We are a consumer brand that sells practice craft to flying schools and clubs, where beginners fly indoors.
We need an open-frame training quadcopter of the 450 class, made for us under contract.

1. Volume: 10,000 a year.
2. Opposite rotor axes 450 mm apart. Ready to fly, it fits a shelf bay 650 mm square and 240 mm high.
3. No more than 1.25 kg with its battery, without payload.
4. It carries a 0.5 kg training load, up to a 100 mm cube, under its belly. Full thrust is then at least 1.8 times the weight.
5. It hovers for ten minutes without payload and lands with a fifth of the charge left.
6. It flies on the schools' packs: lithium polymer, three cells, 11.1 V, 2,200 mAh, 30C, 102 x 34 x 24 mm, XT60 plug. A pack is changed without tools.
7. Beginners drift into walls. At 1.2 m/s against a flat wall, nose or side first, no blade may touch it.
8. Any one foot takes a 50 N landing load.
9. The pilot tells nose from tail at 10 m, and sees a status light from behind and from below.
10. Propellers can't work loose or go on the wrong rotor.
11. A school replaces what crashes usually break with hand tools and without soldering.
12. It takes the schools' 2.4 GHz receiver (43 x 25 x 9 mm, one three-pin lead at 2.54 mm) and is set up over micro-USB.
13. Use is in dry halls at 5 to 35 °C.

The maker is a contract manufacturer with a general machine shop, sheet-metal work, plastics moulding and electronics assembly. It has outside suppliers for castings, extrusions, composites, textiles, rubber, circuit boards, motors, batteries and surface finishing.

---

**What ten minutes and half a kilogram ask for**

I plan for 1,111 g empty, which is 10.9 N, and 1,611 g loaded, which is 15.8 N. Four-fifths of the pack is 2.2 x 0.8 x 11.1 = 19.5 Wh. Ten minutes then allows 117 W in a hover, so every gram and every watt counts.

The other cases are a wall at 1.2 m/s, 0.5 x 1.111 x 1.2² = 0.80 J, or 1.16 J with the payload, and 50 N on one foot.

**Rotors: 240 mm, driven directly**

A 240 mm propeller with 127 mm pitch should hover the empty craft on 114 W in all, which gives 10.3 minutes. Hover power rises as the diameter falls. At 200 mm it would be about 137 W and under nine minutes. A 280 mm propeller needs about 0.14 N m for the same full thrust, which is all the motor can give for a moment.

At 240 mm, full thrust is about 8 N a rotor at 7,800 rpm for 0.12 N m. A 960 rpm/V brushless outrunner gives about 0.01 N m an ampere: 0.10 N m continuously at 10.5 A and 0.14 N m at its 15 A limit. The loaded hover needs 0.04 x 15.8 / 10.9 = 0.06 N m, so only bursts exceed the continuous rating. There is no gear to strip when a blade hits the floor.

Each propeller screws onto its motor's bell with an M6 thread. Anticlockwise rotors have right-hand threads and clockwise ones left-hand, so drag tightens both. A nut of the wrong hand doesn't start on the stud. Silver and black tips tell the two apart.

**Four arms between two plates**

A one-piece frame has few joints, but one broken arm scraps it. Arms cut as a cross from 3 mm glass-epoxy are simple, but a 25 mm wide arm has a second moment of only 25 x 3³ / 12 = 56 mm⁴. Two moulded rails, each 2.8 x 11 mm, have 621 mm⁴. Even with glass-filled nylon at about 6 GPa against 22 GPa, the rails are three times as stiff.

So each arm is a separate truss in PA6-GF30. Thrust of 8 N bends it most where the rails begin, 137 mm from the motor: 1.1 N m on 113 mm³, about 10 MPa. Its root posts hold two 1.6 mm FR4 plates 35 mm apart. Four M2.5 screws enter from above and two from below, all into brass inserts.

At 40,000 arms a year, injection moulding is the clear process. The truss draws straight up and down, and two slides meet in the windows of the short foot under the motor. One tool runs red for the front pair and white for the rear, which shows the nose. The guards follow the same colours.

**Guards that reach the wall first**

Each guard is an arc of 148° with an outer radius of 137.4 mm. Its 2.4 mm wall can bend in by 15 mm before it meets the blade tips. A full ring would add about 27 g a guard. That 108 g would cut the hover to about nine minutes, so the side that faces the craft stays open.

A 7 mm ledge stiffens the ring, and three ribbed spokes carry it. A collar round the motor pad takes a knock off the four motor screws, which hold guard and motor together. Struck at its top edge, a guard gives way by an estimated 0.05 mm a newton where the ring bends, 0.05 where it twists and 0.04 in the spokes, which makes 1 / 0.14 = 7.1 N/mm. If the craft leans 10° toward the wall, the 15 mm shrink to 14.8 mm. Two guards then absorb 0.5 x 14.2 x 14.8² = 1,555 mJ before the ring meets a blade, against 800 mJ empty and 1,160 mJ loaded.

The ring's top lies about 2 mm above the blade tips. A ring 10 mm below them and 13 mm beyond them would leave only about 11 mm at that lean. Two guards would then absorb about 1,040 mJ, too little with the payload, and a hand or face could slip over the ring into the blades. The ring works as a bumper and does not cage the rotor: from above, a hand can still reach the blades. That stays open: the buyer must be asked whether beginners need a cage, which would cost hover time.

**Tall legs on short flanges**

The payload needs 100 mm, and the lower plate's underside is 128.4 mm above the soles. The lamp is the lowest unit under the plate, at 117 mm. The corners of a 100 mm cube, at radius 71 mm, meet the legs' inner edges at a height of 110 mm. So the cube hangs at least 18 mm under the plate, tied through its slots, and clears the floor by up to 10 mm.

The legs are curved, 10 mm thick, in unfilled PA6 for toughness. They are moulded on their sides so that their windows lie along the draw, with slides for the flange.

The flange is the price of a leg that comes off with two screws. The sole is 84 mm outside the plate's edge and the screws are 7.6 mm inside it, so 50 N becomes 50 x 84 / 7.6 = 553 N. Washers of 6 mm spread each screw's half over 21.7 mm², at 13 MPa. Tightening to 0.3 N m presses harder: about 0.3 / (0.2 x 0.0025) = 600 N a screw, or 28 MPa.

**The lower plate as power bus**

A wired splitter would need its own joints and fixing in the middle of the craft. Instead the lower plate carries 105 µm copper, plus on top and minus below, with a 20 A fuse for each arm and 3 A for the regulator. Four drives at their 15 A limit draw 60 A. The pack gives 2.2 x 30 = 66 A.

Each speed controller hangs under its arm between the rails, in the rotor's wash, held by one cable tie. Phase leads plug in with 3.5 mm bullets. Supply pairs are 16 AWG silicone and run between the arm's posts to the plate. The 12 AWG main lead is tied to the plate, so that unplugging doesn't pull on its pads.

**Keeping rotor shake out of the gyroscopes**

The rotors turn at 75 to 130 Hz between hover and full throttle. The sensors ride on a brass weight, 13 g together, between eight soft foam pads. At an estimated 1.1 N/mm they float at √(1,100 / 0.013) / 2π = 46 Hz, below that band.

The controller sits in the middle between the plates, the receiver at the front and a 5 V regulator at the rear. All three are in ABS cases on foam tape. A clear polycarbonate lamp under the rear tab shines backward and down, and its rear wall holds the micro-USB socket.

**Bought parts**

Stators, magnets, bearings, packs, receivers, screws, inserts, cords and connectors are bought. The motor's base, bell and shaft are turned in-house.

**Assembly and repair**

1. Build the motors, then fit motor, guard and speed controller to each arm.
2. Stand each arm on the lower plate by its two pegs, hold the leg on the same pegs and drive two screws.
3. Solder the supply pairs and tape down the cased units.
4. Close with the upper plate and tie the four cords between the guards, then add propellers, pack and strap.

A leg needs two screws, and a guard or motor four. A guard's two cords are untied first. To change an arm, the pack and the upper plate's 16 screws come off first. Then the motor, cable tie and leg screws are freed, and the arm lifts off its leads, which stay soldered.

**Check against the brief**

- Volume: not shown yet. The main shapes are moulded, turned or routed, which suits 10,000 a year, but the rotors need 200,000 turned parts with their hub nuts. The machine hours for these have to be worked out.
- Axes and size: met, 450 mm; 593 x 593 x 208 mm in a bay of 650 x 650 x 240 mm.
- Mass: met by estimate, 1,111 g of the 1,250 g allowed.
- Payload room: met at rest, 110 mm of height between the legs. Whether the load's 10 mm or less above the floor lasts through a hard landing is to be tested. Thrust with payload: 32 / 15.8 = 2.0, to be tested on a stand.
- Hover: 10.3 minutes by estimate, a thin margin, to be tested. Plugs for the speed controllers may add 12 g in all: 114 x (1,123 / 1,111)^1.5 = 116 W, or 10.1 minutes. With the payload it is about six minutes.
- Pack: met; strap and XT60, no tools.
- Wall: to be tested, since the guards' stiffness is an estimate. Leaning 10° toward the wall, 1.55 J is available against 0.80 J empty and 1.16 J loaded; level, it is slightly more.
- Foot load: to be tested. The load comes to 13 MPa at the seats and the screws' preload to 28 MPa, but the slim rails beside the leg's windows also bend. Their stress, and how much preload is left once the nylon creeps, have to be worked out.
- Nose and light: colours and lamp provided; sight at 10 m to be tested.
- Propellers: the two thread hands rule out the wrong rotor. Drag tightens the joint; its hold when the motor brakes hard is to be tested.
- Repair: met for propellers, guards, legs, motors and arms, but not for speed controllers. A failed one still needs soldering. A crash can reach it under its arm, so its supply pair must get a plug, at about 3 g. Which plug carries 15 A and where it fits by the arm's posts, beside the throttle lead, has to be worked out. The model below doesn't have it yet, and its release waits for it.
- Receiver and micro-USB: met; the 43 x 25 x 9 mm receiver sits at the front on a three-pin 2.54 mm lead, and the socket is in the lamp's rear wall.
- Dry halls: motor and controller heat at 35 °C and the pack at 5 °C are to be tested. Extra play in the legs' holes allows for moisture in the nylon. The motors are open to dust.

Weak spots, still open:
- Between two guards, a narrow post or an arm could reach the blades. A cord comes fitted there, taut between eyes at the ring ends. It runs about 10 mm below the blade tips, which could catch it, and a finger can still pass above it. How far a post or an arm presses it in is to be tested; if that is as far as the blades, the rings must reach further round.
- The XT60 carries 60 A only in bursts, and the plate's copper must be tried at that current. How long a burst may last has to be worked out and limited in the firmware.
- The pack has no cut-off, so low voltage relies on the lamp and firmware. The voltages for warning and landing must be set before release.
- There is no stop button. The pilot disarms by stick. A beginner may freeze, so a transmitter switch within the instructor's reach also stops all rotors, and the firmware must refuse to arm until that switch is set up. Each speed controller stops its own rotor when a blade is blocked; that no controller does so in free flight has to be tested.

design.py (build123d, millimetres) builds the pieces and their assembly, and ends with product, the parts list, where each made piece names the folder of its shop programs. Its other words: bodies: what moves as one, the first standing still; joins: how the copies of a body hold; joints: a tree, each at 0 in the pose drawn; order: each copy with the way it comes from, and how far; show: about six seconds of the product at work; yearly: how many are made in a year; spec: the ratings, loads, sizes and flows of such a product; drives: what moves each axis; tools: tool points with their payload; balances: it walks, flies, swims or balances; harnesses: wires and cables with their ends, holds and runs, cut to length; tolerances: datums, sizes and fits that matter, by piece. Part 1 of 2:

FILE: design.py
"""Training quadcopter of the 450 class: truss arms between two circuit plates, with tall legs and propeller guards."""

from functools import cache
from math import atan, atan2, cos, degrees, hypot, pi, radians, sin, sqrt, tan

from build123d import *


DRAFT = 1  # moulded walls
RIB_DRAFT = 0.6  # moulded ribs, posts and bores
STANDING = (Align.CENTER, Align.CENTER, Align.MIN)
HANGING = (Align.CENTER, Align.CENTER, Align.MAX)

# ---- Layout: the nose (red arms) points to -y
MOTOR_R = 225
HEADINGS = (225, 315, 45, 135)  # arms of rotors 1 to 4; 1 and 3 turn anticlockwise
DECK_Z = 130  # top of the lower plate above the soles
PLATE_T = 1.6
PLATE_GAP = 35
ROOT_STEP = 1  # the upper plate lies this far below the arms' tops
ARM_Z = DECK_Z + PLATE_GAP + ROOT_STEP
ROOF_Z = DECK_Z + PLATE_GAP + PLATE_T
POST_R, POST_Y = 56, 11.5
POST_HOLES = [(POST_R, -POST_Y), (POST_R, POST_Y)]
TONGUE_HOLES = [(36, -8), (36, 8)]
FRAME_HOLE = 2.7  # clearance for M2.5
PEGS = [(59.6, -9), (59.6, 9)]  # under the posts; they pass through the lower plate into the leg
PEG_D, PEG_L, PEG_HOLE, PEG_SOCKET = 2, 3.6, 2.2, 2.4
INSERT_D, INSERT_L, INSERT_HOLE = 3.5, 5, 3.2  # heat-set insert M2.5: its knurl melts into the smaller hole
INSERT_TEETH = 16
SWELL = 0.2  # more play in the screw holes of unfilled nylon, which grows in room air

# ---- Arm: x is the distance from the craft's centre, z = 0 its top
ARM_ROOT, ARM_SHOULDER, ARM_STEP = 30, 51, 63.5
ARM_HALF, TONGUE_HALF = 16.25, 12.75
OVAL_X, OVAL, OVAL_EDGE = 47, (22, 14), 0.7
WAIST_X, WAIST_HALF = 146, 12.5
PAD_R, PAD_T, PAD_POCKET, PAD_RIM = 20, 6, 3, 3
PAD_VENT_D, PAD_VENT_Y, PAD_RECESS_D = 8, 12.3, 9
RAIL_W, RAIL_H = 2.8, 11
RIB_W, SPINE_W, RIB_H = 1.9, 2.4, 6.5
TRUSS_START, TRUSS_END, TRUSS_NODE, TRUSS_PITCH, TRUSS_NODES = 76, 205.5, 86.5, 24.2, 5
POST_H, POST_END, POST_GAP, BRIDGE_H = PLATE_GAP + ROOT_STEP, 61, 14, 15
FOOT_H, FOOT_T = 55, 5
FOOT_ROOT, FOOT_SOLE = (206.5, 241), (208.5, 221)
FOOT_WINDOWS = [[(211.8, -8), (234, -8), (225.5, -29), (212.5, -26)], [(212.7, -31.5), (223.3, -34.5), (217, -50.5), (213.3, -50.5)]]
# Motor face: four M3 in a cross of 16 and 19
MOTOR_HOLES = [(s * d / 2 * cos(radians(a)), s * d / 2 * sin(radians(a))) for d, a in ((19, 45), (16, 135)) for s in (1, -1)]
MOTOR_HOLE = 3.2

# ---- Leg: x as on the arm, z = 0 its sole
LEG_H, LEG_T, LEG_RAIL = DECK_Z - PLATE_T, 10, 2.6
LEG_OUTER, LEG_INNER = ((8, 0), 143.5), ((29, 3), 115)  # centre and radius of its two edges
LEG_RUNGS = (30, 38, 46.5, 55, 59.5)  # angles about the outer edge's centre
LEG_FLUTES, LEG_WEB = ((1, 29), (60.6, 70)), 3  # below and above the windows a flute on each side leaves a web
FLANGE_X, FLANGE_HALF, FLANGE_H, FLANGE_SEAT = (50, 64), 17, 9, 5
WASHER_D, WASHER_T, FLANGE_BORE = 6, 0.5, 6.5  # washer ISO 7089 M2.5
LEG_CORES = [(57, 8, 10.5, 6), (61.2, 3.6, 4.4, 12.5)]  # x, length, width, depth; the flange bears on the plate's edge with its whole width

# ---- Guard: about the motor's axis, z = 0 the face under the pad
GUARD_R, GUARD_T, GUARD_ARC = 137.4, 2.4, 148
RING_Z = (26, 40)  # its top stands above the blade tips
RING_LEDGE = (7, 2)  # width and height of the ledge that stiffens the ring between the spokes
SPOKES = (-72, 0, 72)
SPOKE_ROOT, SPOKE_TIP, SPOKE_RIB, SPOKE_RUNGS = 17, 8.5, 2.4, (60, 98)
HUB_R, HUB_FLOOR, HUB_WALL, HUB_COLLAR, HUB_PLAY = 22.5, 2.5, 2.5, 4, 0.15
SPOKE_UNDER = [(0, -7), (44, -7), (110, 10), (GUARD_R - RING_LEDGE[0] - 0.5, RING_Z[0])]
SPOKE_OVER = [(0, HUB_COLLAR), (44, HUB_COLLAR), (104, 18), (GUARD_R - GUARD_T - 6, RING_Z[0] + 5)]  # the spokes stay under the blades
EYE_T, CORD_D, CORD_BEND, KNOT_D, KNOT_H = 2.5, 1.8, 1.5, 3.6, 3  # a cord closes the gap between two guards

# ---- Plates
LOWER_CORNERS = [(60, 30), (28, 62), (28, 86), (24, 90)]  # one quarter
BUS_PAD_R, BUS_PAD_Y = 37, 7  # pads for a speed controller, along and across its arm
MAIN_PAD_X, MAIN_PAD_Y = -31, 5
REGULATOR_PADS = [(-22, 42), (-18.6, 42)]
UPPER_HALF, UPPER_WAIST = 16.5, 47
STRAP_SLOT_Y = 21

# ---- Propeller 240 x 127: z = 0 is its seat
PROP_PITCH, PROP_HUB_D, PROP_HUB_H, BLADE_Z = 127, 15.5, 14, 7
PROP_HUB_Z = 0.5  # only the nut seats on the bell; the hub's underside, with the stub of its gate, stands clear
# radius, chord, thickness, lead of the chord's middle, share of the pitch
BLADE = [(6, 9, 4.2, 0, 0.08), (11, 11, 3.9, 0, 0.19), (17, 15, 3.4, -0.3, 0.37), (24, 21, 2.9, -0.8, 0.6), (32, 26.5, 2.5, -1.3, 0.81),
         (41, 29.5, 2.3, -1.6, 0.95), (52, 29.5, 2.1, -1.5, 1), (65, 27, 1.9, -1.1, 1), (80, 23, 1.7, -0.6, 1), (94, 19, 1.5, -0.3, 1),
         (105, 15.5, 1.4, -0.3, 1), (113, 12.5, 1.3, -0.5, 1), (118, 9, 1.2, -1, 1), (120, 6, 1.1, -1.4, 1)]
BLADE_CAMBER = 0.045
BLADE_EDGE = 0.3  # land at the trailing edge
BLADE_LEAST, BLADE_RUN_OUT = 0.9, 1.2  # the blade stays thick enough to fill until it runs out to that land
PROP_ANGLES = (25, 150, 10, 170)
NUT_D, NUT_BODY, NUT_TIP_D, NUT_H, NUT_DOME = 10.5, 9.5, 7.5, 18, 2.5
NUT_BORE_D, NUT_BORE_H, NUT_THREAD_END, NUT_DRILL_END = 8.1, 3.5, 13, 14.6

# ---- Motor 2312: z = 0 is the pad, the leads leave toward -x
MOTOR_D, MOTOR_H = 28, 24
BASE_D, BASE_T, BASE_NOTCH_W, BASE_NOTCH_R = 27.5, 4, 8, 11.2
BEARING_BORE, BEARING_D, BEARING_W = 4, 9, 4  # bearing 684
BALL_D, BALL_CIRCLE = 1.5, 6.6
BEARING_Z, SEAT_D = (2.2, 13), 8.99  # the seats grip the outer rings
TUBE_D, TUBE_BORE, TUBE_TOP, SHOULDER_D = 10.96, 7.8, BEARING_Z[1] + BEARING_W, 12.6
STATOR_D, STATOR_BORE, STATOR_Z, STATOR_H, TEETH, TOOTH_W = 23, 11, 7, 12, 12, 1.7
LEAD_X, LEAD_Z = -14.5, 2.4
AIR_GAP, POLES, MAGNET_W = 0.25, 14, 4.4
POLE_SLOT_W, POLE_SLOT_H = MAGNET_W + 0.1, 1.5  # slots in the cap's spigot space the magnets
RING_BORE, RING_BOTTOM, RING_TOP = 26, 4.6, 21
SHIM_T, CLIP_T, GROOVE_D, GROOVE_W = 0.5, 0.4, 3.8, 0.5  # groove for a circlip DIN 471 4 x 0.4
GROOVE_TOP = BEARING_Z[0] - SHIM_T - 0.05
SHAFT_D = BEARING_BORE - 0.01  # a sliding fit in both bearings (bore 0 / -0.008, ISO 492), so that fitting the bell doesn't load their balls
SHAFT_Z, SHAFT_NOSE = (0.3, 25.6), 1  # the tapered nose is pressed home on the flat floor of the cap's bore
CAP_SPIGOT_D, CAP_BORE = 26.06, 3.96  # h7 and H7: ring and shaft stay tight on a cold and on a hot cap
CAP_RECESS_D, CAP_TOP_D, CAP_PILOT = 23.8, 22, 3.8
CAP_BOTTOM, CAP_FLOOR, CAP_RIM, CAP_HUB_D = TUBE_TOP + SHIM_T, 21.6, 21.6, 9
CAP_REAMED, AIR_POCKET = SHAFT_Z[1] - 0.5, (2, 0.8)  # the pocket takes the air that the shaft shuts in
VENTS, VENT_D, VENT_R = 6, 4.5, 8.1
BOSS_D, BOSS_FLATS, BOSS_H = 8, 7, 3
STUD_D, STUD_PITCH, STUD_H, RELIEF_D, RELIEF_W = 6, 1, 11.5, 4.7, 1.5  # M6 for a self-tightening propeller
LEAD_IN = 0.3

# ---- Speed controller: about its board, x toward the motor
ESC_X, ESC_INLET, ESC_OUTLET, ESC_W, ESC_T = 131, -34, 26, 18, 1.2
FET_W, FET_H = 3.3, 1
PHASE_PITCH = 5.4
FET_X = (2, 12)  # high side, low side
SINK_L, SINK_W, SINK_T, SINK_CORNER, SINK_PAD_T = 20, 14, 1, 1.5, 0.5
SINK_X = sum(FET_X) / 2
SLEEVE_T, SLEEVE_Z = 0.35, (-1.5, ESC_T + FET_H + SINK_PAD_T + SINK_T)
SLEEVE_GRIP = 0.15  # sleeve and cable tie are drawn this much tighter than what they hold
SOCKET_D, SOCKET_L, SOCKET_Z, SOCKET_TAIL, SOCKET_PITCH = 4.5, 8, 1.8, 4, 6  # for 3.5 mm bullet plugs
HOUSING_R, HOUSING_JAW, HOUSING_PLAY = 3.3, 4, 0.1  # the housing parts the sockets, and its jaws hold the board's end
CAN_D, CAN_L, CAN_X, CAN_Y = 6.3, 11, -15.5, 3.4  # two capacitors lie on the board, their leads toward the inlet
CAN_PITCH, CAN_LEAD, CAN_WIRE = 2.5, 3, 0.5
TIE_X, TIE_W, TIE_T = 135, 2.5, 1

# ---- Flight controller: about the middle of its underside
CASE_WALL, CASE_LIP, CASE_PLAY = 1.4, 0.6, 0.14
FC_SIZE, FC_SPLIT = (32, 46, 18.5), 10.6
FC_BOARD, FC_BOARD_Z = (28.4, 42.4, 1.6), 4
FC_DECK = FC_BOARD_Z + FC_BOARD[2]
FC_SCREWS = [(x, y) for x in (-12, 12) for y in (-6, 6)]
FC_SCREW_Z, FC_SCREW_L, CASE_SCREW_HOLE = 2.3, 8, 1.9
PIN_PITCH, PIN_W, PIN_COLUMNS = 2.54, 0.64, 8  # servo plugs, three pins upright
BLOCK_W, BLOCK_D, BLOCK_H, BLOCK_POCKET = 22.4, 8, 10, 6.5
PIN_TAILS = [14.3 - row * PIN_PITCH for row in range(3)]  # where the ground, 5 V and signal rows enter the board
PIN_TAIL_L, PIN_HOLE = 3, 1
MOTOR_PORTS = (3, 6, 8, 1)  # columns of the front block for rotors 1 to 4
SUPPLY_PORT, LAMP_PORT, RECEIVER_PORT = 4, 7, 1  # columns of the rear block; the lamp's plug takes the next one too, for USB
LAMP_NETS = ("GND", "+5V", "LAMP", "HOST", "USB_DM", "USB_DP")
SENSOR_NETS = ("GND", "SCL", "GND", "SDA", "+3V3", "READY")  # the flexible lead
# The sensors float on 13 g between eight pads of extra-soft microcellular urethane (8 kPa at a quarter's squeeze):
# 1.1 N/mm and 46 Hz, under the rotors' 75 to 130 Hz
WEIGHT, SENSOR_T, CUSHION = (18, 16, 5), 0.8, (4, 4, 3.5)
CUSHIONS = [(sx * (WEIGHT[0] - CUSHION[0]) / 2, sy * (WEIGHT[1] - CUSHION[1]) / 2) for sx in (-1, 1) for sy in (-1, 1)]
CUSHION_FITTED = (FC_SIZE[2] - CASE_WALL - FC_DECK - WEIGHT[2] - SENSOR_T) / 2  # squeezed by the lid
SENSOR_SWAY, STOP_RIB = 0.5, (1, 6)  # fore and aft, ribs of the lid stop the weight short of the bare pins

# ---- Regulator, lamp and receiver, each on foam tape
TAPE, FOAM_CORNER = (18, 22, 1), 1
REGULATOR_SIZE, REGULATOR_Y, REGULATOR_NOTCHES = (39, 27, 10), 75, (-9, 9)
LAMP_SIZE, LAMP_Y, LAMP_NOTCH_W = (25, 25, 10), 77, 8
USB_W, USB_TONGUE = 10, 0.7  # a tongue of the lamp's board brings its micro-USB B socket into the rear wall
UNIT_SPLIT, UNIT_BOARD_Z, UNIT_BOARD_T, UNIT_SCREW_Z, UNIT_SCREW_L, NOTCH_W = 7.4, 2.8, 1, 1.5, 6, 5.5
UNIT_DECK = UNIT_BOARD_Z + UNIT_BOARD_T
RECEIVER_SIZE, RECEIVER_Y, RECEIVER_WELL = (43, 25, 9), -74, 8

# ---- Pack and strap
PACK_L, PACK_W, PACK_H, PACK_SKIN, CELLS, CELL_L = 102, 34, 24, 0.3, 3, 95
GRIP = (80, 30, 3)
PACK_Z = ROOF_Z + GRIP[2]
BALANCE_PLUG, BALANCE_X = (7.8, 4.1, 12.3), -30  # JST XH 4, tucked against the pack
STRAP_W, STRAP_T, STRAP_HEAD = 18, 1.5, 29


# ======== Frame


def turned(x, y, angle):
    a = radians(angle)
    return x * cos(a) - y * sin(a), x * sin(a) + y * cos(a)


def on_all_arms(places):
    return [turned(x, y, heading) for heading in HEADINGS for x, y in places]


ROOT_SWEEP = ((WAIST_X - ARM_SHOULDER) ** 2 + (ARM_HALF - WAIST_HALF) ** 2) / (4 * (ARM_HALF - WAIST_HALF))  # two like arcs from shoulder to waist
TIP_SWEEP = ((MOTOR_R - WAIST_X) ** 2 + WAIST_HALF**2 - PAD_R**2) / (2 * (PAD_R - WAIST_HALF))  # one arc from waist to pad


def arm_half(x):
    """Half the arm's width at x."""
    if x < (ARM_SHOULDER + WAIST_X) / 2:
        return ARM_HALF - ROOT_SWEEP + sqrt(ROOT_SWEEP**2 - (x - ARM_SHOULDER) ** 2)
    sweep_r = ROOT_SWEEP if x < WAIST_X else TIP_SWEEP
    return WAIST_HALF + sweep_r - sqrt(sweep_r**2 - (x - WAIST_X) ** 2)


def arm_plan():
    middle = (ARM_SHOULDER + WAIST_X) / 2
    meets_pad = WAIST_X + (MOTOR_R - WAIST_X) * TIP_SWEEP / (TIP_SWEEP + PAD_R)
    with BuildSketch() as plan:
        with BuildLine():
            for side in (1, -1):
                for a, b in ((ARM_SHOULDER, middle), (middle, WAIST_X), (WAIST_X, meets_pad)):
                    ThreePointArc([(x, side * arm_half(x)) for x in (a, (a + b) / 2, b)])
            ThreePointArc((meets_pad, arm_half(meets_pad)), (MOTOR_R + PAD_R, 0), (meets_pad, -arm_half(meets_pad)))
            tongue = [(ARM_SHOULDER, ARM_HALF), (ARM_SHOULDER - 2, TONGUE_HALF), (ARM_ROOT, TONGUE_HALF)]
            Polyline(*tongue, *[(x, -y) for x, y in reversed(tongue)])
        make_face()
        fillet(plan.vertices().filter_by_position(Axis.X, ARM_SHOULDER - 3, ARM_SHOULDER + 1), 1.5)
        fillet(plan.vertices().group_by(Axis.X)[0], 5)
    return plan.sketch


def between_rails(start, end, rail):
    """The plan between the rails, straight from one half bay of the truss to the next."""
    stations = [start, *[x for k in range(-1, TRUSS_NODES) if start + 3 < (x := TRUSS_NODE + (k + 0.5) * TRUSS_PITCH) < end - 3], end]
    with BuildSketch() as plan:
        Polygon(*[(x, rail - arm_half(x)) for x in stations], *[(x, arm_half(x) - rail) for x in reversed(stations)], align=None)
    return plan.sketch


@cache
def truss_fields():
    """What the spine and the diagonals leave between the rails: the windows, and the two gussets before the pad."""
    field = between_rails(TRUSS_START, MOTOR_R - 6, RAIL_W + 0.2)
    nodes = [TRUSS_NODE + k * TRUSS_PITCH for k in range(TRUSS_NODES)]
    diagonals = [(node, node + s * TRUSS_PITCH / 2) for node in nodes for s in (-1, 1)] + [(TRUSS_END, nodes[-1] + TRUSS_PITCH / 2)]
    with BuildSketch() as fields:
        add(field)
        Rectangle(2 * MOTOR_R, SPINE_W, mode=Mode.SUBTRACT)
        with Locations((MOTOR_R, 0)):
            Circle(PAD_R - 0.6, mode=Mode.SUBTRACT)
        for on_spine, on_rail in diagonals:
            run = on_rail - on_spine
            for rise in (side * (arm_half(on_rail) - RAIL_W + 0.4) for side in (1, -1)):
                with Locations((on_spine + run / 2, rise / 2)):
                    Rectangle(hypot(run, rise) + 1, RIB_W, rotation=degrees(atan2(rise, run)), mode=Mode.SUBTRACT)
    with BuildSketch() as rounded:
        add([face for face in fields.faces() if face.area > 6])
        fillet(rounded.vertices(), 0.6)
    faces = rounded.faces().sort_by(Axis.X)
    return faces[:-2], faces[-2:]


def pad_pockets():
    """About the motor's axis: what the rim, the seat and its four blended ribs leave of the pad."""
    with BuildSketch() as quarters:
        Circle(PAD_R - PAD_RIM)
        for angle in (45, 135):
            Rectangle(2 * PAD_R, SPINE_W, rotation=angle, mode=Mode.SUBTRACT)
        Circle(PAD_RECESS_D / 2 + 2.5, mode=Mode.SUBTRACT)
        with Locations(*MOTOR_HOLES):
            Circle(MOTOR_HOLE + 0.2, mode=Mode.SUBTRACT)
        fillet(quarters.vertices().filter_by(lambda v: abs(v.Y) > 1), 1.2)
    with BuildSketch() as pockets:
        with PolarLocations(0, 2):
            add([face for face in quarters.faces() if face.center().X + face.center().Y > 0])
        Circle(PAD_RECESS_D / 2)
    return pockets.sketch


def foot_windows():
    with BuildSketch(Plane.XZ) as windows:
        for corners in FOOT_WINDOWS:
            Polygon(*reversed(corners), align=None)
        fillet(windows.vertices(), 1.6)
    return windows.sketch


def arm_foot():
    with BuildPart() as foot:
        for z, (x0, x1) in ((-PAD_T, FOOT_ROOT), (-FOOT_H, FOOT_SOLE)):
            with BuildSketch(Plane.XY.offset(z)):
                with Locations(((x0 + x1) / 2, 0)):
                    Rectangle(x1 - x0, FOOT_T + 2 * (z + PAD_T) * tan(radians(RIB_DRAFT)))
        loft(ruled=True)
        fillet(foot.edges().group_by(Axis.Z)[0].filter_by(lambda e: e.length < FOOT_T), 2.5)
        for way in (1, -1):
            extrude(foot_windows(), amount=way * FOOT_T, taper=-DRAFT, mode=Mode.SUBTRACT)
    return foot.part


@cache
def make_arm():
    flare, pad_start = POST_END + 27, MOTOR_R - HUB_R - 2
    windows, gussets = truss_fields()
    with BuildPart() as arm:
        extrude(arm_plan(), amount=POST_H, dir=(0, 0, -1), taper=DRAFT)
        fillet(arm.edges().group_by(Axis.Z)[-1], 0.8)
        # side view: tongue, posts flaring into the rails, pad
        with BuildSketch(Plane.XZ):
            with BuildLine():
                Spline((POST_END, -POST_H), (POST_END + 7, -RAIL_H - 8), (flare, -RAIL_H), tangents=((0.1, 1), (1, 0)))
                FilletPolyline((flare, -RAIL_H), (pad_start - 35, -RAIL_H), (pad_start - 2, -PAD_T), (MOTOR_R + 2 * PAD_R, -PAD_T), radius=20)
                Polyline((MOTOR_R + 2 * PAD_R, -PAD_T), (MOTOR_R + 2 * PAD_R, -FOOT_H), (POST_END, -FOOT_H), (POST_END, -POST_H))
            make_face()
            Polygon((0, -RIB_H), (0, -FOOT_H), (ARM_SHOULDER + 1.4, -FOOT_H), (ARM_SHOULDER + 0.2, -RIB_H), align=None)
            Polygon((0, -ROOT_STEP), (ARM_STEP + 0.2, -ROOT_STEP), (ARM_STEP + 0.4, 1), (0, 1), align=None)
        extrude(amount=2 * PAD_R, both=True, mode=Mode.SUBTRACT)
        # channel under the truss, and the way for the leads between the posts
        with BuildSketch(Plane.XY.offset(-RIB_H)):
            add(between_rails(POST_END + 0.5, pad_start, RAIL_W))
        extrude(amount=-POST_H, taper=-RIB_DRAFT, mode=Mode.SUBTRACT)
        for depth, x0, x1, width in ((RIB_H, ARM_ROOT, POST_END - 2, POST_GAP - 1), (BRIDGE_H, ARM_ROOT, flare, POST_GAP)):
            with BuildSketch(Plane.XY.offset(-depth)):
                with Locations(((x0 + x1) / 2, 0)):
                    Rectangle(x1 - x0, width)
            extrude(amount=-POST_H, taper=-DRAFT, mode=Mode.SUBTRACT)
        with BuildSketch(Plane.XY.offset(-RIB_H)):
            add(windows)
        extrude(amount=RIB_H + 1, taper=RIB_DRAFT, mode=Mode.SUBTRACT)
        # oval window in the tongue
        for depth in (0, RIB_H + 1):
            with BuildSketch(Plane.XY.offset(-depth)):
                with Locations((OVAL_X, 0)):
                    Ellipse(*[size / 2 + depth * tan(radians(DRAFT)) for size in OVAL])
        loft(ruled=True, mode=Mode.SUBTRACT)
        chamfer(arm.edges(Select.LAST).group_by(Axis.Z)[-1], OVAL_EDGE)
        # tongue and plain deck are cored from below
        with BuildSketch(Plane.XY.offset(-RIB_H)) as cored:
            for x0, width in ((ARM_ROOT + 2, 9), (TONGUE_HOLES[0][0] + INSERT_D, 2 * TONGUE_HALF - 4.5)):
                with Locations((x0, 0)):
                    Rectangle(ARM_SHOULDER - 0.5 - x0, width, align=(Align.MIN, Align.CENTER))
            fillet(cored.vertices(), 1.5)
            with Locations(((POST_END + TRUSS_START - 1) / 2, 0)), GridLocations(0, 14, 1, 2):
                RectangleRounded(TRUSS_START - POST_END - 3, 14 - SPINE_W, 1)
        extrude(amount=RIB_H - 3.5, taper=DRAFT, mode=Mode.SUBTRACT)
        # pockets in the pad and before it
        with BuildSketch():
            add(gussets)
            with Locations((MOTOR_R, 0)):
                add(pad_pockets())
        extrude(amount=PAD_POCKET, dir=(0, 0, -1), taper=DRAFT, mode=Mode.SUBTRACT)
        with Locations((MOTOR_R, 0)):
            with Locations(*MOTOR_HOLES):
                Hole(MOTOR_HOLE / 2)
            with GridLocations(0, 2 * PAD_VENT_Y, 1, 2):
                Hole(PAD_VENT_D / 2)
        # seats for the inserts; from each end a tapered pin cores the post
        with Locations(*TONGUE_HOLES):
            Hole(INSERT_HOLE / 2)
        with BuildPart(mode=Mode.PRIVATE) as pins:
            with BuildSketch(Plane.XZ):
                pin = [(1.45, PLATE_GAP / 2 - INSERT_L - 1.5), (INSERT_HOLE / 2, PLATE_GAP / 2 - INSERT_L - 1), (INSERT_HOLE / 2, PLATE_GAP / 2), (0, PLATE_GAP / 2)]
                Polygon(*[(r, -z) for r, z in reversed(pin)], (1.3, 0), *pin, align=None)
            revolve()
        with Locations(*[(x, y, PLATE_GAP / 2 - POST_H) for x, y in POST_HOLES]):
            add(pins.part, mode=Mode.SUBTRACT)
        with Locations(*[(x, y, -POST_H) for x, y in PEGS]):
            Cone(PEG_D / 2 - PEG_L * tan(radians(DRAFT)), PEG_D / 2, PEG_L, align=HANGING)
        chamfer(arm.edges().group_by(Axis.Z)[0], LEAD_IN)
        add(arm_foot())
    return arm.part


def leg_band(inset):
    with BuildSketch() as band:
        with Locations(LEG_OUTER[0]):
            Circle(LEG_OUTER[1] - inset)
        with Locations(LEG_INNER[0]):
            Circle(LEG_INNER[1] + inset, mode=Mode.SUBTRACT)
        start = FLANGE_X[0] + 1 + inset
        Polygon((start + 70, inset), (MOTOR_R, inset), (MOTOR_R, LEG_H - inset), (start, LEG_H - inset), align=None, mode=Mode.INTERSECT)
    return band.sketch


@cache
def make_leg():
    (cx, cz), radius = LEG_OUTER
    with BuildPart() as leg:
        with BuildSketch(Plane.XZ) as side:
            add(leg_band(0))
            fillet(side.vertices().sort_by(Axis.Y)[:2], 1.5)
        extrude(amount=LEG_T / 2, both=True, taper=DRAFT)
        fillet([e for k in (0, -1) for e in leg.edges().group_by(Axis.Y)[k] if e.center().Z < LEG_H - 1], 1)
        with BuildSketch(Plane.XZ) as windows:
            add(leg_band(LEG_RAIL))
            with Locations((cx, cz)):
                Polygon((0, 0), *[turned(2 * radius, 0, LEG_RUNGS[k]) for k in (0, -1)], align=None, mode=Mode.INTERSECT)
                for angle in LEG_RUNGS[1:-1]:
                    Rectangle(3 * radius, LEG_RAIL, rotation=angle, mode=Mode.SUBTRACT)
            fillet(windows.vertices(), 0.8)
        extrude(amount=LEG_T, both=True, taper=-DRAFT, mode=Mode.SUBTRACT)
        with BuildSketch(mode=Mode.PRIVATE) as flute:
            add(leg_band(LEG_RAIL))
            with Locations((cx, cz)):
                (first, below), (above, last) = LEG_FLUTES
                for angles, mode in (((first, last), Mode.INTERSECT), ((below, above), Mode.SUBTRACT)):
                    Polygon((0, 0), *[turned(2 * radius, 0, angle) for angle in angles], align=None, mode=mode)
            Rectangle(2 * FLANGE_X[1] + 3, 3 * LEG_H, mode=Mode.SUBTRACT)
            fillet(flute.vertices(), 0.8)
        for way in (1, -1):
            extrude(Plane.XZ.offset(way * LEG_WEB / 2) * flute.sketch, amount=way * LEG_T, taper=-DRAFT, mode=Mode.SUBTRACT)
        # flange for the two lower arm screws
        with BuildSketch(Plane.XY.offset(LEG_H)):
            with Locations((sum(FLANGE_X) / 2, 0)):
                RectangleRounded(FLANGE_X[1] - FLANGE_X[0], 2 * FLANGE_HALF, 3)
        extrude(amount=-FLANGE_H, taper=3, mode=Mode.ADD)
        with BuildSketch(Plane.XY.offset(LEG_H - FLANGE_SEAT)):
            with Locations(*[(x + 1, y) for x, y in POST_HOLES]):
                RectangleRounded(FLANGE_BORE + 2, FLANGE_BORE, 1.5)
        extrude(amount=-FLANGE_H, taper=-DRAFT, mode=Mode.SUBTRACT)
        with Locations(Plane.XY.offset(LEG_H)):
            with Locations(*POST_HOLES):
                Hole((FRAME_HOLE + SWELL) / 2, FLANGE_H)
            with Locations(*PEGS):
                Hole((PEG_HOLE + SWELL) / 2, PEG_SOCKET)
        # cored from the face that lies on the plate
        for x, length, width, depth in LEG_CORES:
            with BuildSketch(Plane.XY.offset(LEG_H)):
                with Locations((x, 0)):
                    RectangleRounded(length, width, 1)
            extrude(amount=-depth, taper=DRAFT, mode=Mode.SUBTRACT)
    return leg.part


def guard_underside(lift=0.0):
    """The line under hub, spokes and ring, from the axis outward."""
    with BuildLine() as line:
        FilletPolyline(*[(r, z + lift) for r, z in SPOKE_UNDER], radius=30)
        Line((SPOKE_UNDER[-1][0], RING_Z[0] + lift), (2 * GUARD_R, RING_Z[0] + lift))
    return line.line


def guard_spoke():
    reach, bays = GUARD_R - GUARD_T / 2, (HUB_R, *SPOKE_RUNGS, GUARD_R - GUARD_T - 1)

    def half(r):
        return (SPOKE_ROOT + (SPOKE_TIP - SPOKE_ROOT) * (r - HUB_R) / (GUARD_R - HUB_R)) / 2

    with BuildPart() as spoke:
        with BuildSketch(Plane.XY.offset(SPOKE_UNDER[0][1] - 1)) as plan:
            Polygon(*[(r, s * half(r)) for r, s in ((HUB_R - 4, -1), (GUARD_R, -1), (GUARD_R, 1), (HUB_R - 4, 1))], align=None)
            for a, b in ((a + SPOKE_RIB / 2, b - SPOKE_RIB / 2) for a, b in zip(bays, bays[1:])):
                Polygon(*[(r, s * (half(r) - SPOKE_RIB)) for r, s in ((a, -1), (b, -1), (b, 1), (a, 1))], align=None, mode=Mode.SUBTRACT)
            fillet(plan.vertices().filter_by_position(Axis.X, HUB_R, GUARD_R - 1), 1)
        extrude(amount=RING_Z[1] + 10, taper=RIB_DRAFT)
        with BuildSketch(Plane.XZ):
            with BuildLine():
                add(guard_underside())
                FilletPolyline(*SPOKE_OVER, radius=30)
                Polyline(SPOKE_OVER[-1], (2 * GUARD_R, SPOKE_OVER[-1][1]), (2 * GUARD_R, RING_Z[0]))
                Line(SPOKE_UNDER[0], SPOKE_OVER[0])
            make_face()
            Rectangle(2 * reach, 4 * RING_Z[1], mode=Mode.INTERSECT)
            with Locations((SPOKE_RUNGS[0], -3)):
                Circle(2.5)  # bumper under the first rung
        extrude(amount=SPOKE_ROOT, both=True, mode=Mode.INTERSECT)
    return spoke.part


def guard_eye(side):
    """Middle of the eye at one end of the ring."""
    return turned(GUARD_R - GUARD_T / 2 + 1, 0, side * (GUARD_ARC / 2 + 1.5))


@cache
def make_guard():
    low, high = RING_Z
    lean = (high - low) * tan(radians(DRAFT))
    depth, (ledge_w, ledge_h) = -SPOKE_UNDER[0][1], RING_LEDGE
    with BuildPart() as guard:
        with BuildSketch(Plane.XZ.rotated((0, 0, -GUARD_ARC / 2))) as band:
            Polygon((GUARD_R - ledge_w, low), (GUARD_R, low), (GUARD_R - lean, high), (GUARD_R - GUARD_T + lean, high),
                    (GUARD_R - GUARD_T, low + ledge_h), (GUARD_R - ledge_w + lean, low + ledge_h), align=None)
            fillet(band.vertices().group_by(Axis.Y)[1].sort_by(Axis.X)[-1], 0.8)
            chamfer(band.vertices().group_by(Axis.Y)[-1], 0.5)
        revolve(revolution_arc=GUARD_ARC)
        with Locations(*[(*turned(GUARD_R - GUARD_T / 2, 0, s * GUARD_ARC / 2), low) for s in (1, -1)]):
            Cone(GUARD_T / 2 + 0.4, GUARD_T / 2 + 0.4 - lean, high - low, align=STANDING)
        # eyes for a cord at the ring's ends
        with BuildSketch(Plane.XY.offset(low)):
            with Locations(*[guard_eye(s) for s in (1, -1)]):
                Circle(2.8)
                Circle(1.1, mode=Mode.SUBTRACT)
        extrude(amount=EYE_T, taper=DRAFT)
        with PolarLocations(0, len(SPOKES), SPOKES[0], SPOKES[-1] - SPOKES[0], endpoint=True):
            add(guard_spoke())
        with BuildSketch(Plane.XY.offset(-depth)):
            Circle(HUB_R)
        extrude(amount=depth + HUB_COLLAR, taper=DRAFT)
        # the arm's pad sits in a collar, which takes a knock off the screws
        with BuildSketch():
            Circle(PAD_R + HUB_PLAY)
            with Locations((-HUB_R - 3, 0)):
                Rectangle(2 * HUB_R, 3 * HUB_R)
        extrude(amount=HUB_COLLAR + 1, taper=-DRAFT, mode=Mode.SUBTRACT)
        with BuildSketch(Plane.XY.offset(-depth)):
            Circle(HUB_R - HUB_WALL)
        extrude(amount=depth - HUB_FLOOR, taper=DRAFT, mode=Mode.SUBTRACT)
        # slot for the arm's foot, screw holes and vents
        with BuildSketch():
            with Locations((sum(FOOT_ROOT) / 2 - MOTOR_R, 0)):
                RectangleRounded(FOOT_ROOT[1] - FOOT_ROOT[0] + 0.8, FOOT_T + 0.6, 0.5)
            with Locations(*MOTOR_HOLES):
                Circle(MOTOR_HOLE / 2)
            with GridLocations(0, 2 * PAD_VENT_Y + 3, 1, 2):
                Circle(PAD_VENT_D / 2)
        extrude(amount=-HUB_FLOOR, mode=Mode.SUBTRACT)
    return guard.part


@cache
def make_guard_cord():
    """As it lies at the craft's rear, z as on the guards: it runs under two eyes and is knotted on top of them."""
    eye_x, eye_y = guard_eye(1)
    x, y = turned(MOTOR_R + eye_x, eye_y, 45)
    top, under = RING_Z[0] + EYE_T, RING_Z[0] - CORD_BEND
    with BuildPart() as cord:
        with BuildLine(Plane.XZ.offset(-y)) as path:
            FilletPolyline((-x, top + 1), (-x, under), (x, under), (x, top + 1), radius=CORD_BEND)
        with BuildSketch(Plane(path.line @ 0, z_dir=(0, 0, 1))):
            Circle(CORD_D / 2)
        sweep(path=path.wire())
        with Locations((-x, y, top), (x, y, top)):
            Cylinder(KNOT_D / 2, KNOT_H, align=STANDING)
    return cord.part


@cache
def make_lower_plate():
    half = LOWER_CORNERS + [(-x, y) for x, y in reversed(LOWER_CORNERS)]
    with BuildPart() as plate:
        with BuildSketch() as outline:
            Polygon(*half, *[(-x, -y) for x, y in half], align=None)
            fillet(outline.vertices().filter_by(lambda v: abs(v.Y) > abs(v.X)), 4)
            fillet(outline.vertices().filter_by(lambda v: abs(v.X) > abs(v.Y)), 10)
            with GridLocations(33, 139, 2, 2):
                SlotOverall(27, 3.5, rotation=90, mode=Mode.SUBTRACT)
            with GridLocations(0, 92, 1, 2):
                RectangleRounded(32, 11, 1.5, mode=Mode.SUBTRACT)
            SlotOverall(36, 3, rotation=90, mode=Mode.SUBTRACT)
            with GridLocations(18, 0, 2, 1):
                SlotOverall(26, 3, rotation=90, mode=Mode.SUBTRACT)
            with GridLocations(88, 0, 2, 1):
                RectangleRounded(12, 31, 1.5, mode=Mode.SUBTRACT)
            with PolarLocations(POST_R - 4, 4, 45):
                RectangleRounded(11, 12, 1.5, mode=Mode.SUBTRACT)
            for places, d in ((POST_HOLES, FRAME_HOLE), (PEGS, PEG_HOLE)):
                with Locations(*on_all_arms(places)):
                    Circle(d / 2, mode=Mode.SUBTRACT)
        extrude(amount=PLATE_T)
    return plate.part


@cache
def make_upper_plate():
    with BuildPart() as plate:
        with BuildSketch() as outline:
            with BuildLine():
                for heading in HEADINGS:
                    Line(turned(ARM_STEP, -UPPER_HALF, heading), turned(ARM_STEP, UPPER_HALF, heading))
                    ThreePointArc(turned(ARM_STEP, UPPER_HALF, heading), turned(UPPER_WAIST, 0, heading + 45), turned(ARM_STEP, -UPPER_HALF, heading + 90))
            make_face()
            fillet(outline.vertices(), 2)
            with PolarLocations(49, 4, 45):
                SlotOverall(21, 10, mode=Mode.SUBTRACT)
            with PolarLocations(UPPER_WAIST - 9, 4):
                SlotOverall(28, 6, rotation=90, mode=Mode.SUBTRACT)
            with GridLocations(0, 2 * STRAP_SLOT_Y, 1, 2):
                RectangleRounded(28, 10, 4, mode=Mode.SUBTRACT)
            with GridLocations(2 * STRAP_SLOT_Y, 0, 2, 1):
                SlotOverall(22, 3, rotation=90, mode=Mode.SUBTRACT)  # for a pack that lies lengthwise
            with Locations(*on_all_arms(POST_HOLES + TONGUE_HOLES)):
                Circle(FRAME_HOLE / 2, mode=Mode.SUBTRACT)
        extrude(amount=PLATE_T)
    return plate.part


# ======== Propellers: hand 1 turns anticlockwise seen from above, -1 clockwise


def blade_point(row, hand, along, side=0):
    """A point of a blade's section: along is 0 at the leading edge and 1 at the trailing edge; side 1 is the back, -1 the face, 0 the camber line."""
    radius, chord, thick, lead, share = row
    angle = atan(share * PROP_PITCH / (2 * pi * radius))
    half = (thick - 0.7 * BLADE_LEAST) * 1.3 * sqrt(along) * (1 - along) + BLADE_LEAST / 2 * along**0.3
    if along == 1:
        half = BLADE_EDGE / 2
    rise = (0.5 - along) * sin(angle) + 4 * BLADE_CAMBER * along * (1 - along)
    return Vector(radius, hand * (lead + (0.5 - along) * chord * cos(angle)), BLADE_Z + rise * chord + side * half)


def blade_section(row, hand):
    steps = range(-8, 9)
    points = [blade_point(row, hand, (k / 8) ** 2 * (1 - BLADE_RUN_OUT / row[1]), 1 if k > 0 else -1) for k in steps]
    tail = [points[-1], blade_point(row, hand, 1, 1), blade_point(row, hand, 1, -1), points[0]]
    return Face(Wire([Edge.make_spline(points, parameters=list(steps)), *[Edge.make_line(a, b) for a, b in zip(tail, tail[1:])]]))


@cache
def make_propeller(hand):
    r = PROP_HUB_D / 2
    with BuildPart() as blade:
        loft([blade_section(row, hand) for row in BLADE])
    with BuildPart() as propeller:
        with BuildSketch(Plane.YZ):
            with BuildLine():
                Polyline((NUT_TIP_D / 2 + 0.5, PROP_HUB_H), (0, PROP_HUB_H), (0, PROP_HUB_Z), (r - 0.2, PROP_HUB_Z), (r, BLADE_Z), (r - 0.1, PROP_HUB_H - 4))
                RadiusArc((r - 0.1, PROP_HUB_H - 4), (NUT_TIP_D / 2 + 0.5, PROP_HUB_H), -4.3)
            make_face()
        revolve()
        with PolarLocations(0, 2):
            add(blade.part)
        revolve(nut_outline(), mode=Mode.SUBTRACT)
    return propeller.part


def make_propeller_ccw():
    return make_propeller(1)


def make_propeller_cw():
    return make_propeller(-1)


def nut_outline():
    """The body is knurled, and the hub is moulded onto the knurl."""
    with BuildSketch(Plane.XZ) as outline:
        Polygon((0, 0), (NUT_D / 2, 0), (NUT_D / 2, NUT_BODY), (NUT_TIP_D / 2, NUT_BODY + (NUT_D - NUT_TIP_D) / 2), (NUT_TIP_D / 2, NUT_H), (0, NUT_H), align=None)
        fillet(outline.vertices().group_by(Axis.Y)[-1].sort_by(Axis.X)[-1], NUT_DOME)
    return outline.sketch


@cache
def make_hub_nut():
    core = STUD_D - STUD_PITCH
    with BuildPart() as nut:
        revolve(nut_outline())
        with BuildSketch(Plane.XZ):
            Polygon((0, 0), (NUT_BORE_D / 2 + LEAD_IN, 0), (NUT_BORE_D / 2, LEAD_IN), (NUT_BORE_D / 2, NUT_BORE_H), (STUD_D / 2, NUT_BORE_H), (STUD_D / 2, NUT_THREAD_END),
                    (core / 2, NUT_THREAD_END), (core / 2, NUT_DRILL_END), (0, NUT_DRILL_END + drill_point(core)), align=None)
        revolve(mode=Mode.SUBTRACT)
    return nut.part


# ======== Motor


def drill_point(d):
    """Length of a carbide drill's 140 degree point."""
    return d / 2 * tan(radians(20))


def make_motor_base():
    seat, c = SEAT_D / 2, LEAD_IN
    with BuildPart() as base:
        with BuildSketch(Plane.XZ):
            Polygon((seat + c, 0), (BASE_D / 2 - c, 0), (BASE_D / 2, c), (BASE_D / 2, BASE_T - c), (BASE_D / 2 - c, BASE_T), (SHOULDER_D / 2, BASE_T), (SHOULDER_D / 2, STATOR_Z),
                    (TUBE_D / 2, STATOR_Z), (TUBE_D / 2, TUBE_TOP - c), (TUBE_D / 2 - c, TUBE_TOP), (seat + c, TUBE_TOP), (seat, TUBE_TOP - c), (seat, BEARING_Z[1]),
                    (TUBE_BORE / 2, BEARING_Z[1]), (TUBE_BORE / 2, BEARING_Z[0] + BEARING_W), (seat, BEARING_Z[0] + BEARING_W), (seat, c), align=None)
        revolve()
        # notches for cooling air; the leads leave through one
        with BuildSketch():
            with PolarLocations(BASE_NOTCH_R + BASE_NOTCH_W / 2, 4):
                SlotCenterToCenter(BASE_NOTCH_W, BASE_NOTCH_W)
            with Locations(*MOTOR_HOLES):
                Circle(1.5)  # M3
        extrude(amount=BASE_T, mode=Mode.SUBTRACT)
    return base.part


def make_bell_cap():
    c, boss_top, tip = LEAD_IN, MOTOR_H + BOSS_H, MOTOR_H + STUD_H
    stop, (pocket_d, pocket_h) = SHAFT_Z[1], AIR_POCKET
    with BuildPart() as cap:
        with BuildSketch(Plane.XZ):
            Polygon((0, CAP_BOTTOM), (CAP_SPIGOT_D / 2 - c, CAP_BOTTOM), (CAP_SPIGOT_D / 2, CAP_BOTTOM + c),
                    (CAP_SPIGOT_D / 2, RING_TOP), (MOTOR_D / 2, RING_TOP), (MOTOR_D / 2, CAP_RIM), (CAP_TOP_D / 2, MOTOR_H), (BOSS_D / 2, MOTOR_H), (BOSS_D / 2, boss_top - c),
                    (BOSS_D / 2 - c, boss_top), (RELIEF_D / 2, boss_top), (RELIEF_D / 2, boss_top + RELIEF_W), (STUD_D / 2, boss_top + RELIEF_W),
                    (STUD_D / 2, tip - (STUD_D - RELIEF_D) / 2), (RELIEF_D / 2, tip), (0, tip), align=None)
            # bore for the shaft
            Polygon((0, CAP_BOTTOM), (CAP_BORE / 2 + c, CAP_BOTTOM), (CAP_BORE / 2, CAP_BOTTOM + c), (CAP_BORE / 2, CAP_REAMED), (CAP_PILOT / 2, CAP_REAMED), (CAP_PILOT / 2, stop),
                    (pocket_d / 2, stop), (pocket_d / 2, stop + pocket_h), (0, stop + pocket_h + drill_point(pocket_d)), align=None, mode=Mode.SUBTRACT)
        revolve()
        with BuildSketch(Plane.XY.offset(CAP_BOTTOM)):  # room for the coils, round the hub
            Circle(CAP_RECESS_D / 2)
            Circle(CAP_HUB_D / 2, mode=Mode.SUBTRACT)
        extrude(amount=CAP_FLOOR - CAP_BOTTOM, mode=Mode.SUBTRACT)
        with Locations((0, 0, CAP_BOTTOM)), PolarLocations(CAP_RECESS_D / 2, POLES):
            Box(4, POLE_SLOT_W, POLE_SLOT_H, align=STANDING, mode=Mode.SUBTRACT)
        with Locations((0, 0, MOTOR_H)):
            with PolarLocations(VENT_R, VENTS):
                Hole(VENT_D / 2)
            with GridLocations(0, BOSS_FLATS + 2, 1, 2):
                Box(BOSS_D, 2, BOSS_H, align=STANDING, mode=Mode.SUBTRACT)  # flats for a spanner
    return cap.part


def make_bell_ring():
    with BuildPart() as ring:
        with BuildSketch(Plane.XY.offset(RING_BOTTOM)):
            Circle(MOTOR_D / 2)
            Circle(RING_BORE / 2, mode=Mode.SUBTRACT)
        extrude(amount=RING_TOP - RING_BOTTOM)
        chamfer(ring.edges().group_by(Axis.Z)[-1].sort_by(SortBy.RADIUS)[0], LEAD_IN)
    return ring.part


def make_motor_shaft():
    r, (low, high) = SHAFT_D / 2, SHAFT_Z
    with BuildPart() as shaft:
        with BuildSketch(Plane.XZ):
            Polygon((0, low), (r - LEAD_IN, low), (r, low + LEAD_IN), (r, high - SHAFT_NOSE), (r - LEAD_IN, high), (0, high), align=None)
        revolve()
        with BuildSketch(Plane.XY.offset(GROOVE_TOP)):
            Circle(BEARING_BORE)
            Circle(GROOVE_D / 2, mode=Mode.SUBTRACT)
        extrude(amount=-GROOVE_W, mode=Mode.SUBTRACT)
    return shaft.part


def make_magnet():
    with BuildPart() as magnet:
        with BuildSketch(Plane.XY.offset(STATOR_Z)):
            Circle(RING_BORE / 2 - 0.03)  # room for the glue
            Circle(STATOR_D / 2 + AIR_GAP, mode=Mode.SUBTRACT)
            Rectangle(RING_BORE, MAGNET_W, align=(Align.MIN, Align.CENTER), mode=Mode.INTERSECT)
        extrude(amount=STATOR_H)
    return magnet.part


def make_stator_core():
    with BuildPart() as core:
        with BuildSketch(Plane.XY.offset(STATOR_Z)):
            Circle(STATOR_D / 2)
            Circle(STATOR_D / 2 - 0.9, mode=Mode.SUBTRACT)
            with PolarLocations(STATOR_D / 2, TEETH, 180 / TEETH):
                Rectangle(3, 1.3, mode=Mode.SUBTRACT)  # slots between the pole shoes
            with PolarLocations(8.5, TEETH):
                Rectangle(5, TOOTH_W)
            Circle(6.8)  # yoke
            Circle(STATOR_BORE / 2, mode=Mode.SUBTRACT)
        extrude(amount=STATOR_H)
    return core.part


def make_stator_winding():
    with BuildPart() as coil:
        for x, width in ((7, 3.4), (10.2, 5)):
            with BuildSketch(Plane.YZ.offset(x)):
                with Locations((0, STATOR_Z + STATOR_H / 2)):
                    RectangleRounded(width, STATOR_H + width - TOOTH_W, (width - TOOTH_W) / 2 + 0.5)
        loft(ruled=True)
        with Locations((0, 0, STATOR_Z)):
            Box(STATOR_D, TOOTH_W, STATOR_H, align=STANDING, mode=Mode.SUBTRACT)
    with BuildPart() as winding:
        with BuildSketch(Plane.XY.offset(STATOR_Z - 1.3)):  # links from coil to coil
            Circle(8)
            Circle(7.3, mode=Mode.SUBTRACT)
        extrude(amount=0.8)
        with PolarLocations(0, TEETH):
            add(coil.part)
        with BuildSketch(Plane.XZ):  # sleeve over the three leads
            Polygon((LEAD_X, LEAD_Z - 1.2), (-8.8, LEAD_Z - 1.2), (-8.8, STATOR_Z - 1.1), (-10, STATOR_Z - 1.1), (-10.6, LEAD_Z + 1.2), (LEAD_X, LEAD_Z + 1.2), align=None)
        extrude(amount=3, both=True)
    return winding.part


# ======== Standard parts


def plain_ring(outer, bore, height):
    with BuildPart() as ring:
        with BuildSketch():
            Circle(outer / 2)
            Circle(bore / 2, mode=Mode.SUBTRACT)
        extrude(amount=height)
    return ring.part


def make_bearing_inner():
    with BuildPart() as ring:
        add(plain_ring(5.6, BEARING_BORE, BEARING_W))
        with Locations((0, 0, BEARING_W / 2)):
            Torus(BALL_CIRCLE / 2, BALL_D / 2 + 0.02, mode=Mode.SUBTRACT)  # raceway
    return ring.part


def make_bearing_outer():
    with BuildPart() as ring:
        add(plain_ring(BEARING_D, 7.6, BEARING_W))
        with Locations((0, 0, 0.3)):
            add(plain_ring(8, 5.7, BEARING_W - 0.6))  # cage and shields
        with Locations((0, 0, BEARING_W / 2)):
            Torus(BALL_CIRCLE / 2, BALL_D / 2)  # balls
    return ring.part


def make_shim():
    return plain_ring(6, BEARING_BORE + 0.05, SHIM_T)


def make_leg_washer():
    return plain_ring(WASHER_D, FRAME_HOLE, WASHER_T)


def make_insert():
    with BuildPart() as insert:
        with BuildSketch():
            Polygon(*[turned((INSERT_D, INSERT_HOLE)[k % 2] / 2, 0, k * 180 / INSERT_TEETH) for k in range(2 * INSERT_TEETH)], align=None)
            Circle(2.5 / 2, mode=Mode.SUBTRACT)
        extrude(amount=-INSERT_L)
    return insert.part


def make_circlip():
    inner = GROOVE_D / 2
    with BuildPart() as clip:
        with BuildSketch():
            with Locations((0, 0.2)):
                Circle(inner + 0.7)
            with Locations((0, -2.6)):
                RectangleRounded(4.2, 2.8, 0.6)
            Circle(inner + 2.2, mode=Mode.INTERSECT)
            Circle(inner, mode=Mode.SUBTRACT)
            with Locations((0, -2.8)):
                Rectangle(0.8, 4, mode=Mode.SUBTRACT)
                with GridLocations(2.5, 0, 2, 1):
                    Circle(0.5, mode=Mode.SUBTRACT)
        extrude(amount=CLIP_T)
    return clip.part


def make_cap_screw(d, length):
    head, key = {2.5: (4.5, 2), 3: (5.5, 2.5)}[d]
    with BuildPart() as screw:
        Cylinder(head / 2, d, align=STANDING)
        Cylinder(d / 2, length, align=HANGING)
        chamfer([screw.edges().sort_by(Axis.Z)[k] for k in (0, -1)], d / 10)
        with BuildSketch(Plane.XY.offset(d)):
            RegularPolygon(key / 2, 6, major_radius=False)
        extrude(amount=-0.55 * d, mode=Mode.SUBTRACT)
    return screw.part


def make_case_screw(length):
    with BuildPart() as screw:
        with BuildSketch(Plane.XZ):
            Polygon((0, -length), (0.15, -length), (0.85, 1.4 - length), (0.85, 0), (1.6, 0), (1.6, 0.8), (1.1, 1.4), (0, 1.4), align=None)
        revolve()
        with Locations((0, 0, 1.4)), PolarLocations(0, 2, angular_range=180):
            Box(1.7, 0.4, 1.4, mode=Mode.SUBTRACT)
    return screw.part


def slab(length, width, thick, corner, holes=(), hole_d=0):
    with BuildPart() as flat:
        with BuildSketch():
            RectangleRounded(length, width, corner)
            if holes:
                with Locations(*holes):
                    Circle(hole_d / 2, mode=Mode.SUBTRACT)
        extrude(amount=thick)
    return flat.part


# ======== Speed controller


def make_esc_board():
    with BuildPart() as board:
        with Locations(((ESC_INLET + ESC_OUTLET) / 2, 0)):
            add(slab(ESC_OUTLET - ESC_INLET, ESC_W, ESC_T, 0.8))
    return board.part


def make_link_capacitor():
    """Lying on z = 0, its leads bent down to their pads."""
    with BuildPart() as can:
        with BuildSketch(Plane.YZ), Locations((0, CAN_D / 2)):
            Circle(CAN_D / 2)
        extrude(amount=CAN_L)
        fillet(can.edges().filter_by(GeomType.CIRCLE), 0.5)
        for side in (-1, 1):
            with BuildLine(Plane.XZ.offset(side * CAN_PITCH / 2)) as path:
                FilletPolyline((0, CAN_D / 2), (-1.2, CAN_D / 2), (-1.2, CAN_WIRE / 2), (-CAN_LEAD, CAN_WIRE / 2), radius=0.6)
            with BuildSketch(Plane(path.line @ 0, z_dir=(1, 0, 0))):
                Circle(CAN_WIRE / 2)
            sweep(path=path.wire())
    return can.part


def make_transistor():
    return slab(FET_W, FET_W, FET_H, 0.1)


def make_thermal_tape():
    return slab(SINK_L - 4, SINK_W, SINK_PAD_T, 1)


def make_heat_plate():
    return slab(SINK_L, SINK_W, SINK_T, SINK_CORNER)


def make_bullet_socket():
    with BuildPart() as socket:
        with BuildSketch(Plane.YZ):
            Circle(SOCKET_D / 2)
        extrude(amount=SOCKET_L)
        with Locations(Plane.YZ.offset(SOCKET_L)):
            Hole(3.5 / 2, SOCKET_L - 1)
        with Locations((0, 0, ESC_T - SOCKET_Z)):
            Box(SOCKET_TAIL, 3, 1.2, align=(Align.MAX, Align.CENTER, Align.MIN))  # solder tail
    return socket.part

def make_socket_housing():
    """Its mouths stand on z = 0, its jaws point up; x lies across the board."""
    length, slope = SOCKET_L + HOUSING_JAW, tan(radians(RIB_DRAFT))
    bore = (SOCKET_D + HOUSING_PLAY) / 2
    with BuildPart() as housing:
        with BuildSketch(Plane.XY.offset(length)):
            SlotCenterToCenter(2 * SOCKET_PITCH, 2 * HOUSING_R)
        extrude(amount=-length, taper=RIB_DRAFT)
        with GridLocations(SOCKET_PITCH, 0, 3, 1):
            Cone(bore, bore + length * slope, length, align=STANDING, mode=Mode.SUBTRACT)
        with BuildSketch(Plane.YZ), Locations((ESC_T / 2 - SOCKET_Z, SOCKET_L)):
            half, lead = (ESC_T + HOUSING_PLAY) / 2, HOUSING_JAW - 2 * LEAD_IN
            jaw = [(half, 0), (half + lead * slope, lead), (half + LEAD_IN, HOUSING_JAW)]
            Polygon(*jaw, *[(-y, z) for y, z in reversed(jaw)], align=None)
        extrude(amount=ESC_W, both=True, mode=Mode.SUBTRACT)
    return housing.part


def make_esc_sleeve():
    low, high = SLEEVE_Z
    # width, top and corner radius where it lies on the leads, the capacitors, the heat plate and the sockets
    leads, cans, plate = (ESC_W - SLEEVE_GRIP, high + 2, 1.4), (ESC_W - SLEEVE_GRIP, ESC_T + CAN_D, 4), (ESC_W - SLEEVE_GRIP, high, 1.4)
    sockets = (2 * (SOCKET_PITCH + HOUSING_R), SOCKET_Z + HOUSING_R, 3)
    rows = [(ESC_INLET - 2, leads), (CAN_X - 7, leads), (CAN_X, cans), (CAN_X + CAN_L, cans), (FET_X[0] - 1, plate),
            (SINK_X + SINK_L / 2, plate), (ESC_OUTLET - HOUSING_JAW, sockets), (ESC_OUTLET + SOCKET_L - 0.5, sockets)]
    with BuildPart() as sleeve:
        for wall, mode in ((SLEEVE_T, Mode.ADD), (0, Mode.SUBTRACT)):
            for x, (width, top, corner) in rows:
                with BuildSketch(Plane.YZ.offset(x)) as section:
                    with Locations((0, (low + top) / 2)):
                        Rectangle(width + 2 * wall, top - low + 2 * wall)
                    fillet(section.vertices().group_by(Axis.Y)[-1], corner + wall)
                    fillet(section.vertices().group_by(Axis.Y)[0], plate[2] + wall)
            loft(ruled=True, mode=mode)
    return sleeve.part


def make_cable_tie():
    half, under = arm_half(TIE_X), -RIB_H - 2 * SLEEVE_T - SLEEVE_Z[1] + SLEEVE_Z[0] + SLEEVE_GRIP
    side = [(ESC_W / 2, under), (half, -RAIL_H - 0.3), (half, 0)]
    with BuildPart() as tie:
        with BuildSketch(mode=Mode.PRIVATE) as held:
            Polygon(*side, *[(-y, z) for y, z in reversed(side)], align=None)
            fillet(held.vertices(), 0.7)
        with BuildSketch(Plane.YZ):
            offset(held.sketch, TIE_T)
            add(held.sketch, mode=Mode.SUBTRACT)
        extrude(amount=TIE_W / 2, both=True)
        with Locations((0, 0, under - 0.2)):
            add(slab(4.7, 5, -3.6, 1))  # head
    return tie.part


# ======== Cases


def case_skin(size, split_z, way):
    """The outside of a case below (way -1) or above (1) its seam."""
    with BuildPart() as skin:
        with BuildSketch(Plane.XY.offset(split_z)):
            RectangleRounded(size[0], size[1], 3)
        extrude(amount=size[2] - split_z if way > 0 else -split_z, taper=DRAFT)
        fillet(skin.edges().group_by(Axis.Z)[-1 if way > 0 else 0], 1.2)
    return skin.part


def case_half(size, split_z, way):
    """A shell with a stepped rim: the upper half's lip stands inside the lower half."""
    depth = (size[2] - split_z if way > 0 else split_z) - CASE_WALL
    step = (CASE_WALL + CASE_PLAY * way) / 2
    with BuildPart() as half:
        add(case_skin(size, split_z, way))
        with BuildSketch(Plane.XY.offset(split_z)):
            RectangleRounded(size[0] - 2 * step, size[1] - 2 * step, 3 - step)
        extrude(amount=-CASE_LIP, mode=Mode.ADD if way > 0 else Mode.SUBTRACT)
        with BuildPart(mode=Mode.SUBTRACT) as room:
            with BuildSketch(Plane.XY.offset(split_z - CASE_LIP)):
                RectangleRounded(size[0] - 2 * CASE_WALL, size[1] - 2 * CASE_WALL, 3 - CASE_WALL)
            extrude(amount=way * depth + CASE_LIP, taper=DRAFT)
            fillet(room.edges().group_by(Axis.Z)[-1 if way > 0 else 0], 0.3)
    return half.part


def case_tray(size, split_z, screws, board_z, screw_z):
    """The board lies on bosses, through which the screws come from below."""
    with BuildPart() as tray:
        add(case_half(size, split_z, -1))
        with BuildSketch(Plane.XY.offset(CASE_WALL)):
            with Locations(*screws):
                Circle(2.8)
        extrude(amount=board_z - CASE_WALL, taper=DRAFT)
        with Locations(Plane.YX), Locations(*[(y, x) for x, y in screws]):
            CounterBoreHole(CASE_SCREW_HOLE / 2, 1.85, screw_z, board_z)
    return tray.part


def case_lid(size, split_z, screws, deck_z):
    """The screw bosses press the board onto the tray."""
    height = size[2] - CASE_WALL - deck_z
    with BuildPart() as lid:
        add(case_half(size, split_z, 1))
        with BuildSketch(Plane.XY.offset(deck_z)):
            with Locations(*screws):
                Circle(1.75)
        extrude(amount=height + 0.2, taper=-RIB_DRAFT)
        with Locations(*[(x, y, deck_z) for x, y in screws]):
            Cone(0.72, 0.64, min(height, 7), align=STANDING, mode=Mode.SUBTRACT)
    return lid.part


def make_controller_tray():
    with BuildPart() as tray:
        add(case_tray(FC_SIZE, FC_SPLIT, FC_SCREWS, FC_BOARD_Z, FC_SCREW_Z))
        with BuildSketch(Plane.XY.offset(FC_DECK - 2 * CASE_PLAY)):  # openings for the pin blocks
            Rectangle(BLOCK_W + 4 * CASE_PLAY, 2 * FC_SIZE[1])
        extrude(amount=BLOCK_H, taper=-DRAFT, mode=Mode.SUBTRACT)
    return tray.part


def make_controller_lid():
    ceiling = FC_SIZE[2] - CASE_WALL
    with BuildPart() as lid:
        add(case_lid(FC_SIZE, FC_SPLIT, FC_SCREWS, FC_DECK))
        with BuildSketch(Plane.XY.offset(FC_DECK + BLOCK_H + 2 * CASE_PLAY)), GridLocations(0, FC_SIZE[1], 1, 2):
            Rectangle(BLOCK_W + 4 * CASE_PLAY, 2 * BLOCK_D)
        extrude(amount=-BLOCK_H, taper=-DRAFT, mode=Mode.SUBTRACT)
        # a rib ties each boss to the wall
        with BuildSketch(Plane.XY.offset(FC_SPLIT - CASE_LIP)):
            with Locations(*[(x + (2 if x > 0 else -2), y) for x, y in FC_SCREWS]):
                Rectangle(1.8, 2)
        extrude(amount=ceiling - FC_SPLIT + CASE_LIP + 0.2, taper=-RIB_DRAFT)
        # the weight's stops reach down between the outer columns of each pin block
        tip, face = FC_DECK + CUSHION_FITTED, WEIGHT[1] / 2 + SENSOR_SWAY
        with BuildPart() as stops:
            with BuildSketch(Plane.XY.offset(tip)), GridLocations((PIN_COLUMNS - 2) * PIN_PITCH, 2 * face + STOP_RIB[1], 2, 2):
                Rectangle(*STOP_RIB)
            extrude(amount=ceiling - tip + 0.2, taper=-RIB_DRAFT)
            chamfer(stops.edges().group_by(Axis.Z)[0].filter_by(Axis.X), 2 * LEAD_IN)
    return lid.part


def pin_x(column):
    return (column - (PIN_COLUMNS + 1) / 2) * PIN_PITCH


def pin_holes(way):
    """Column by column, for the front (way 1) or rear (-1) pin block."""
    return [(way * pin_x(column), -way * tail) for column in range(1, PIN_COLUMNS + 1) for tail in PIN_TAILS]
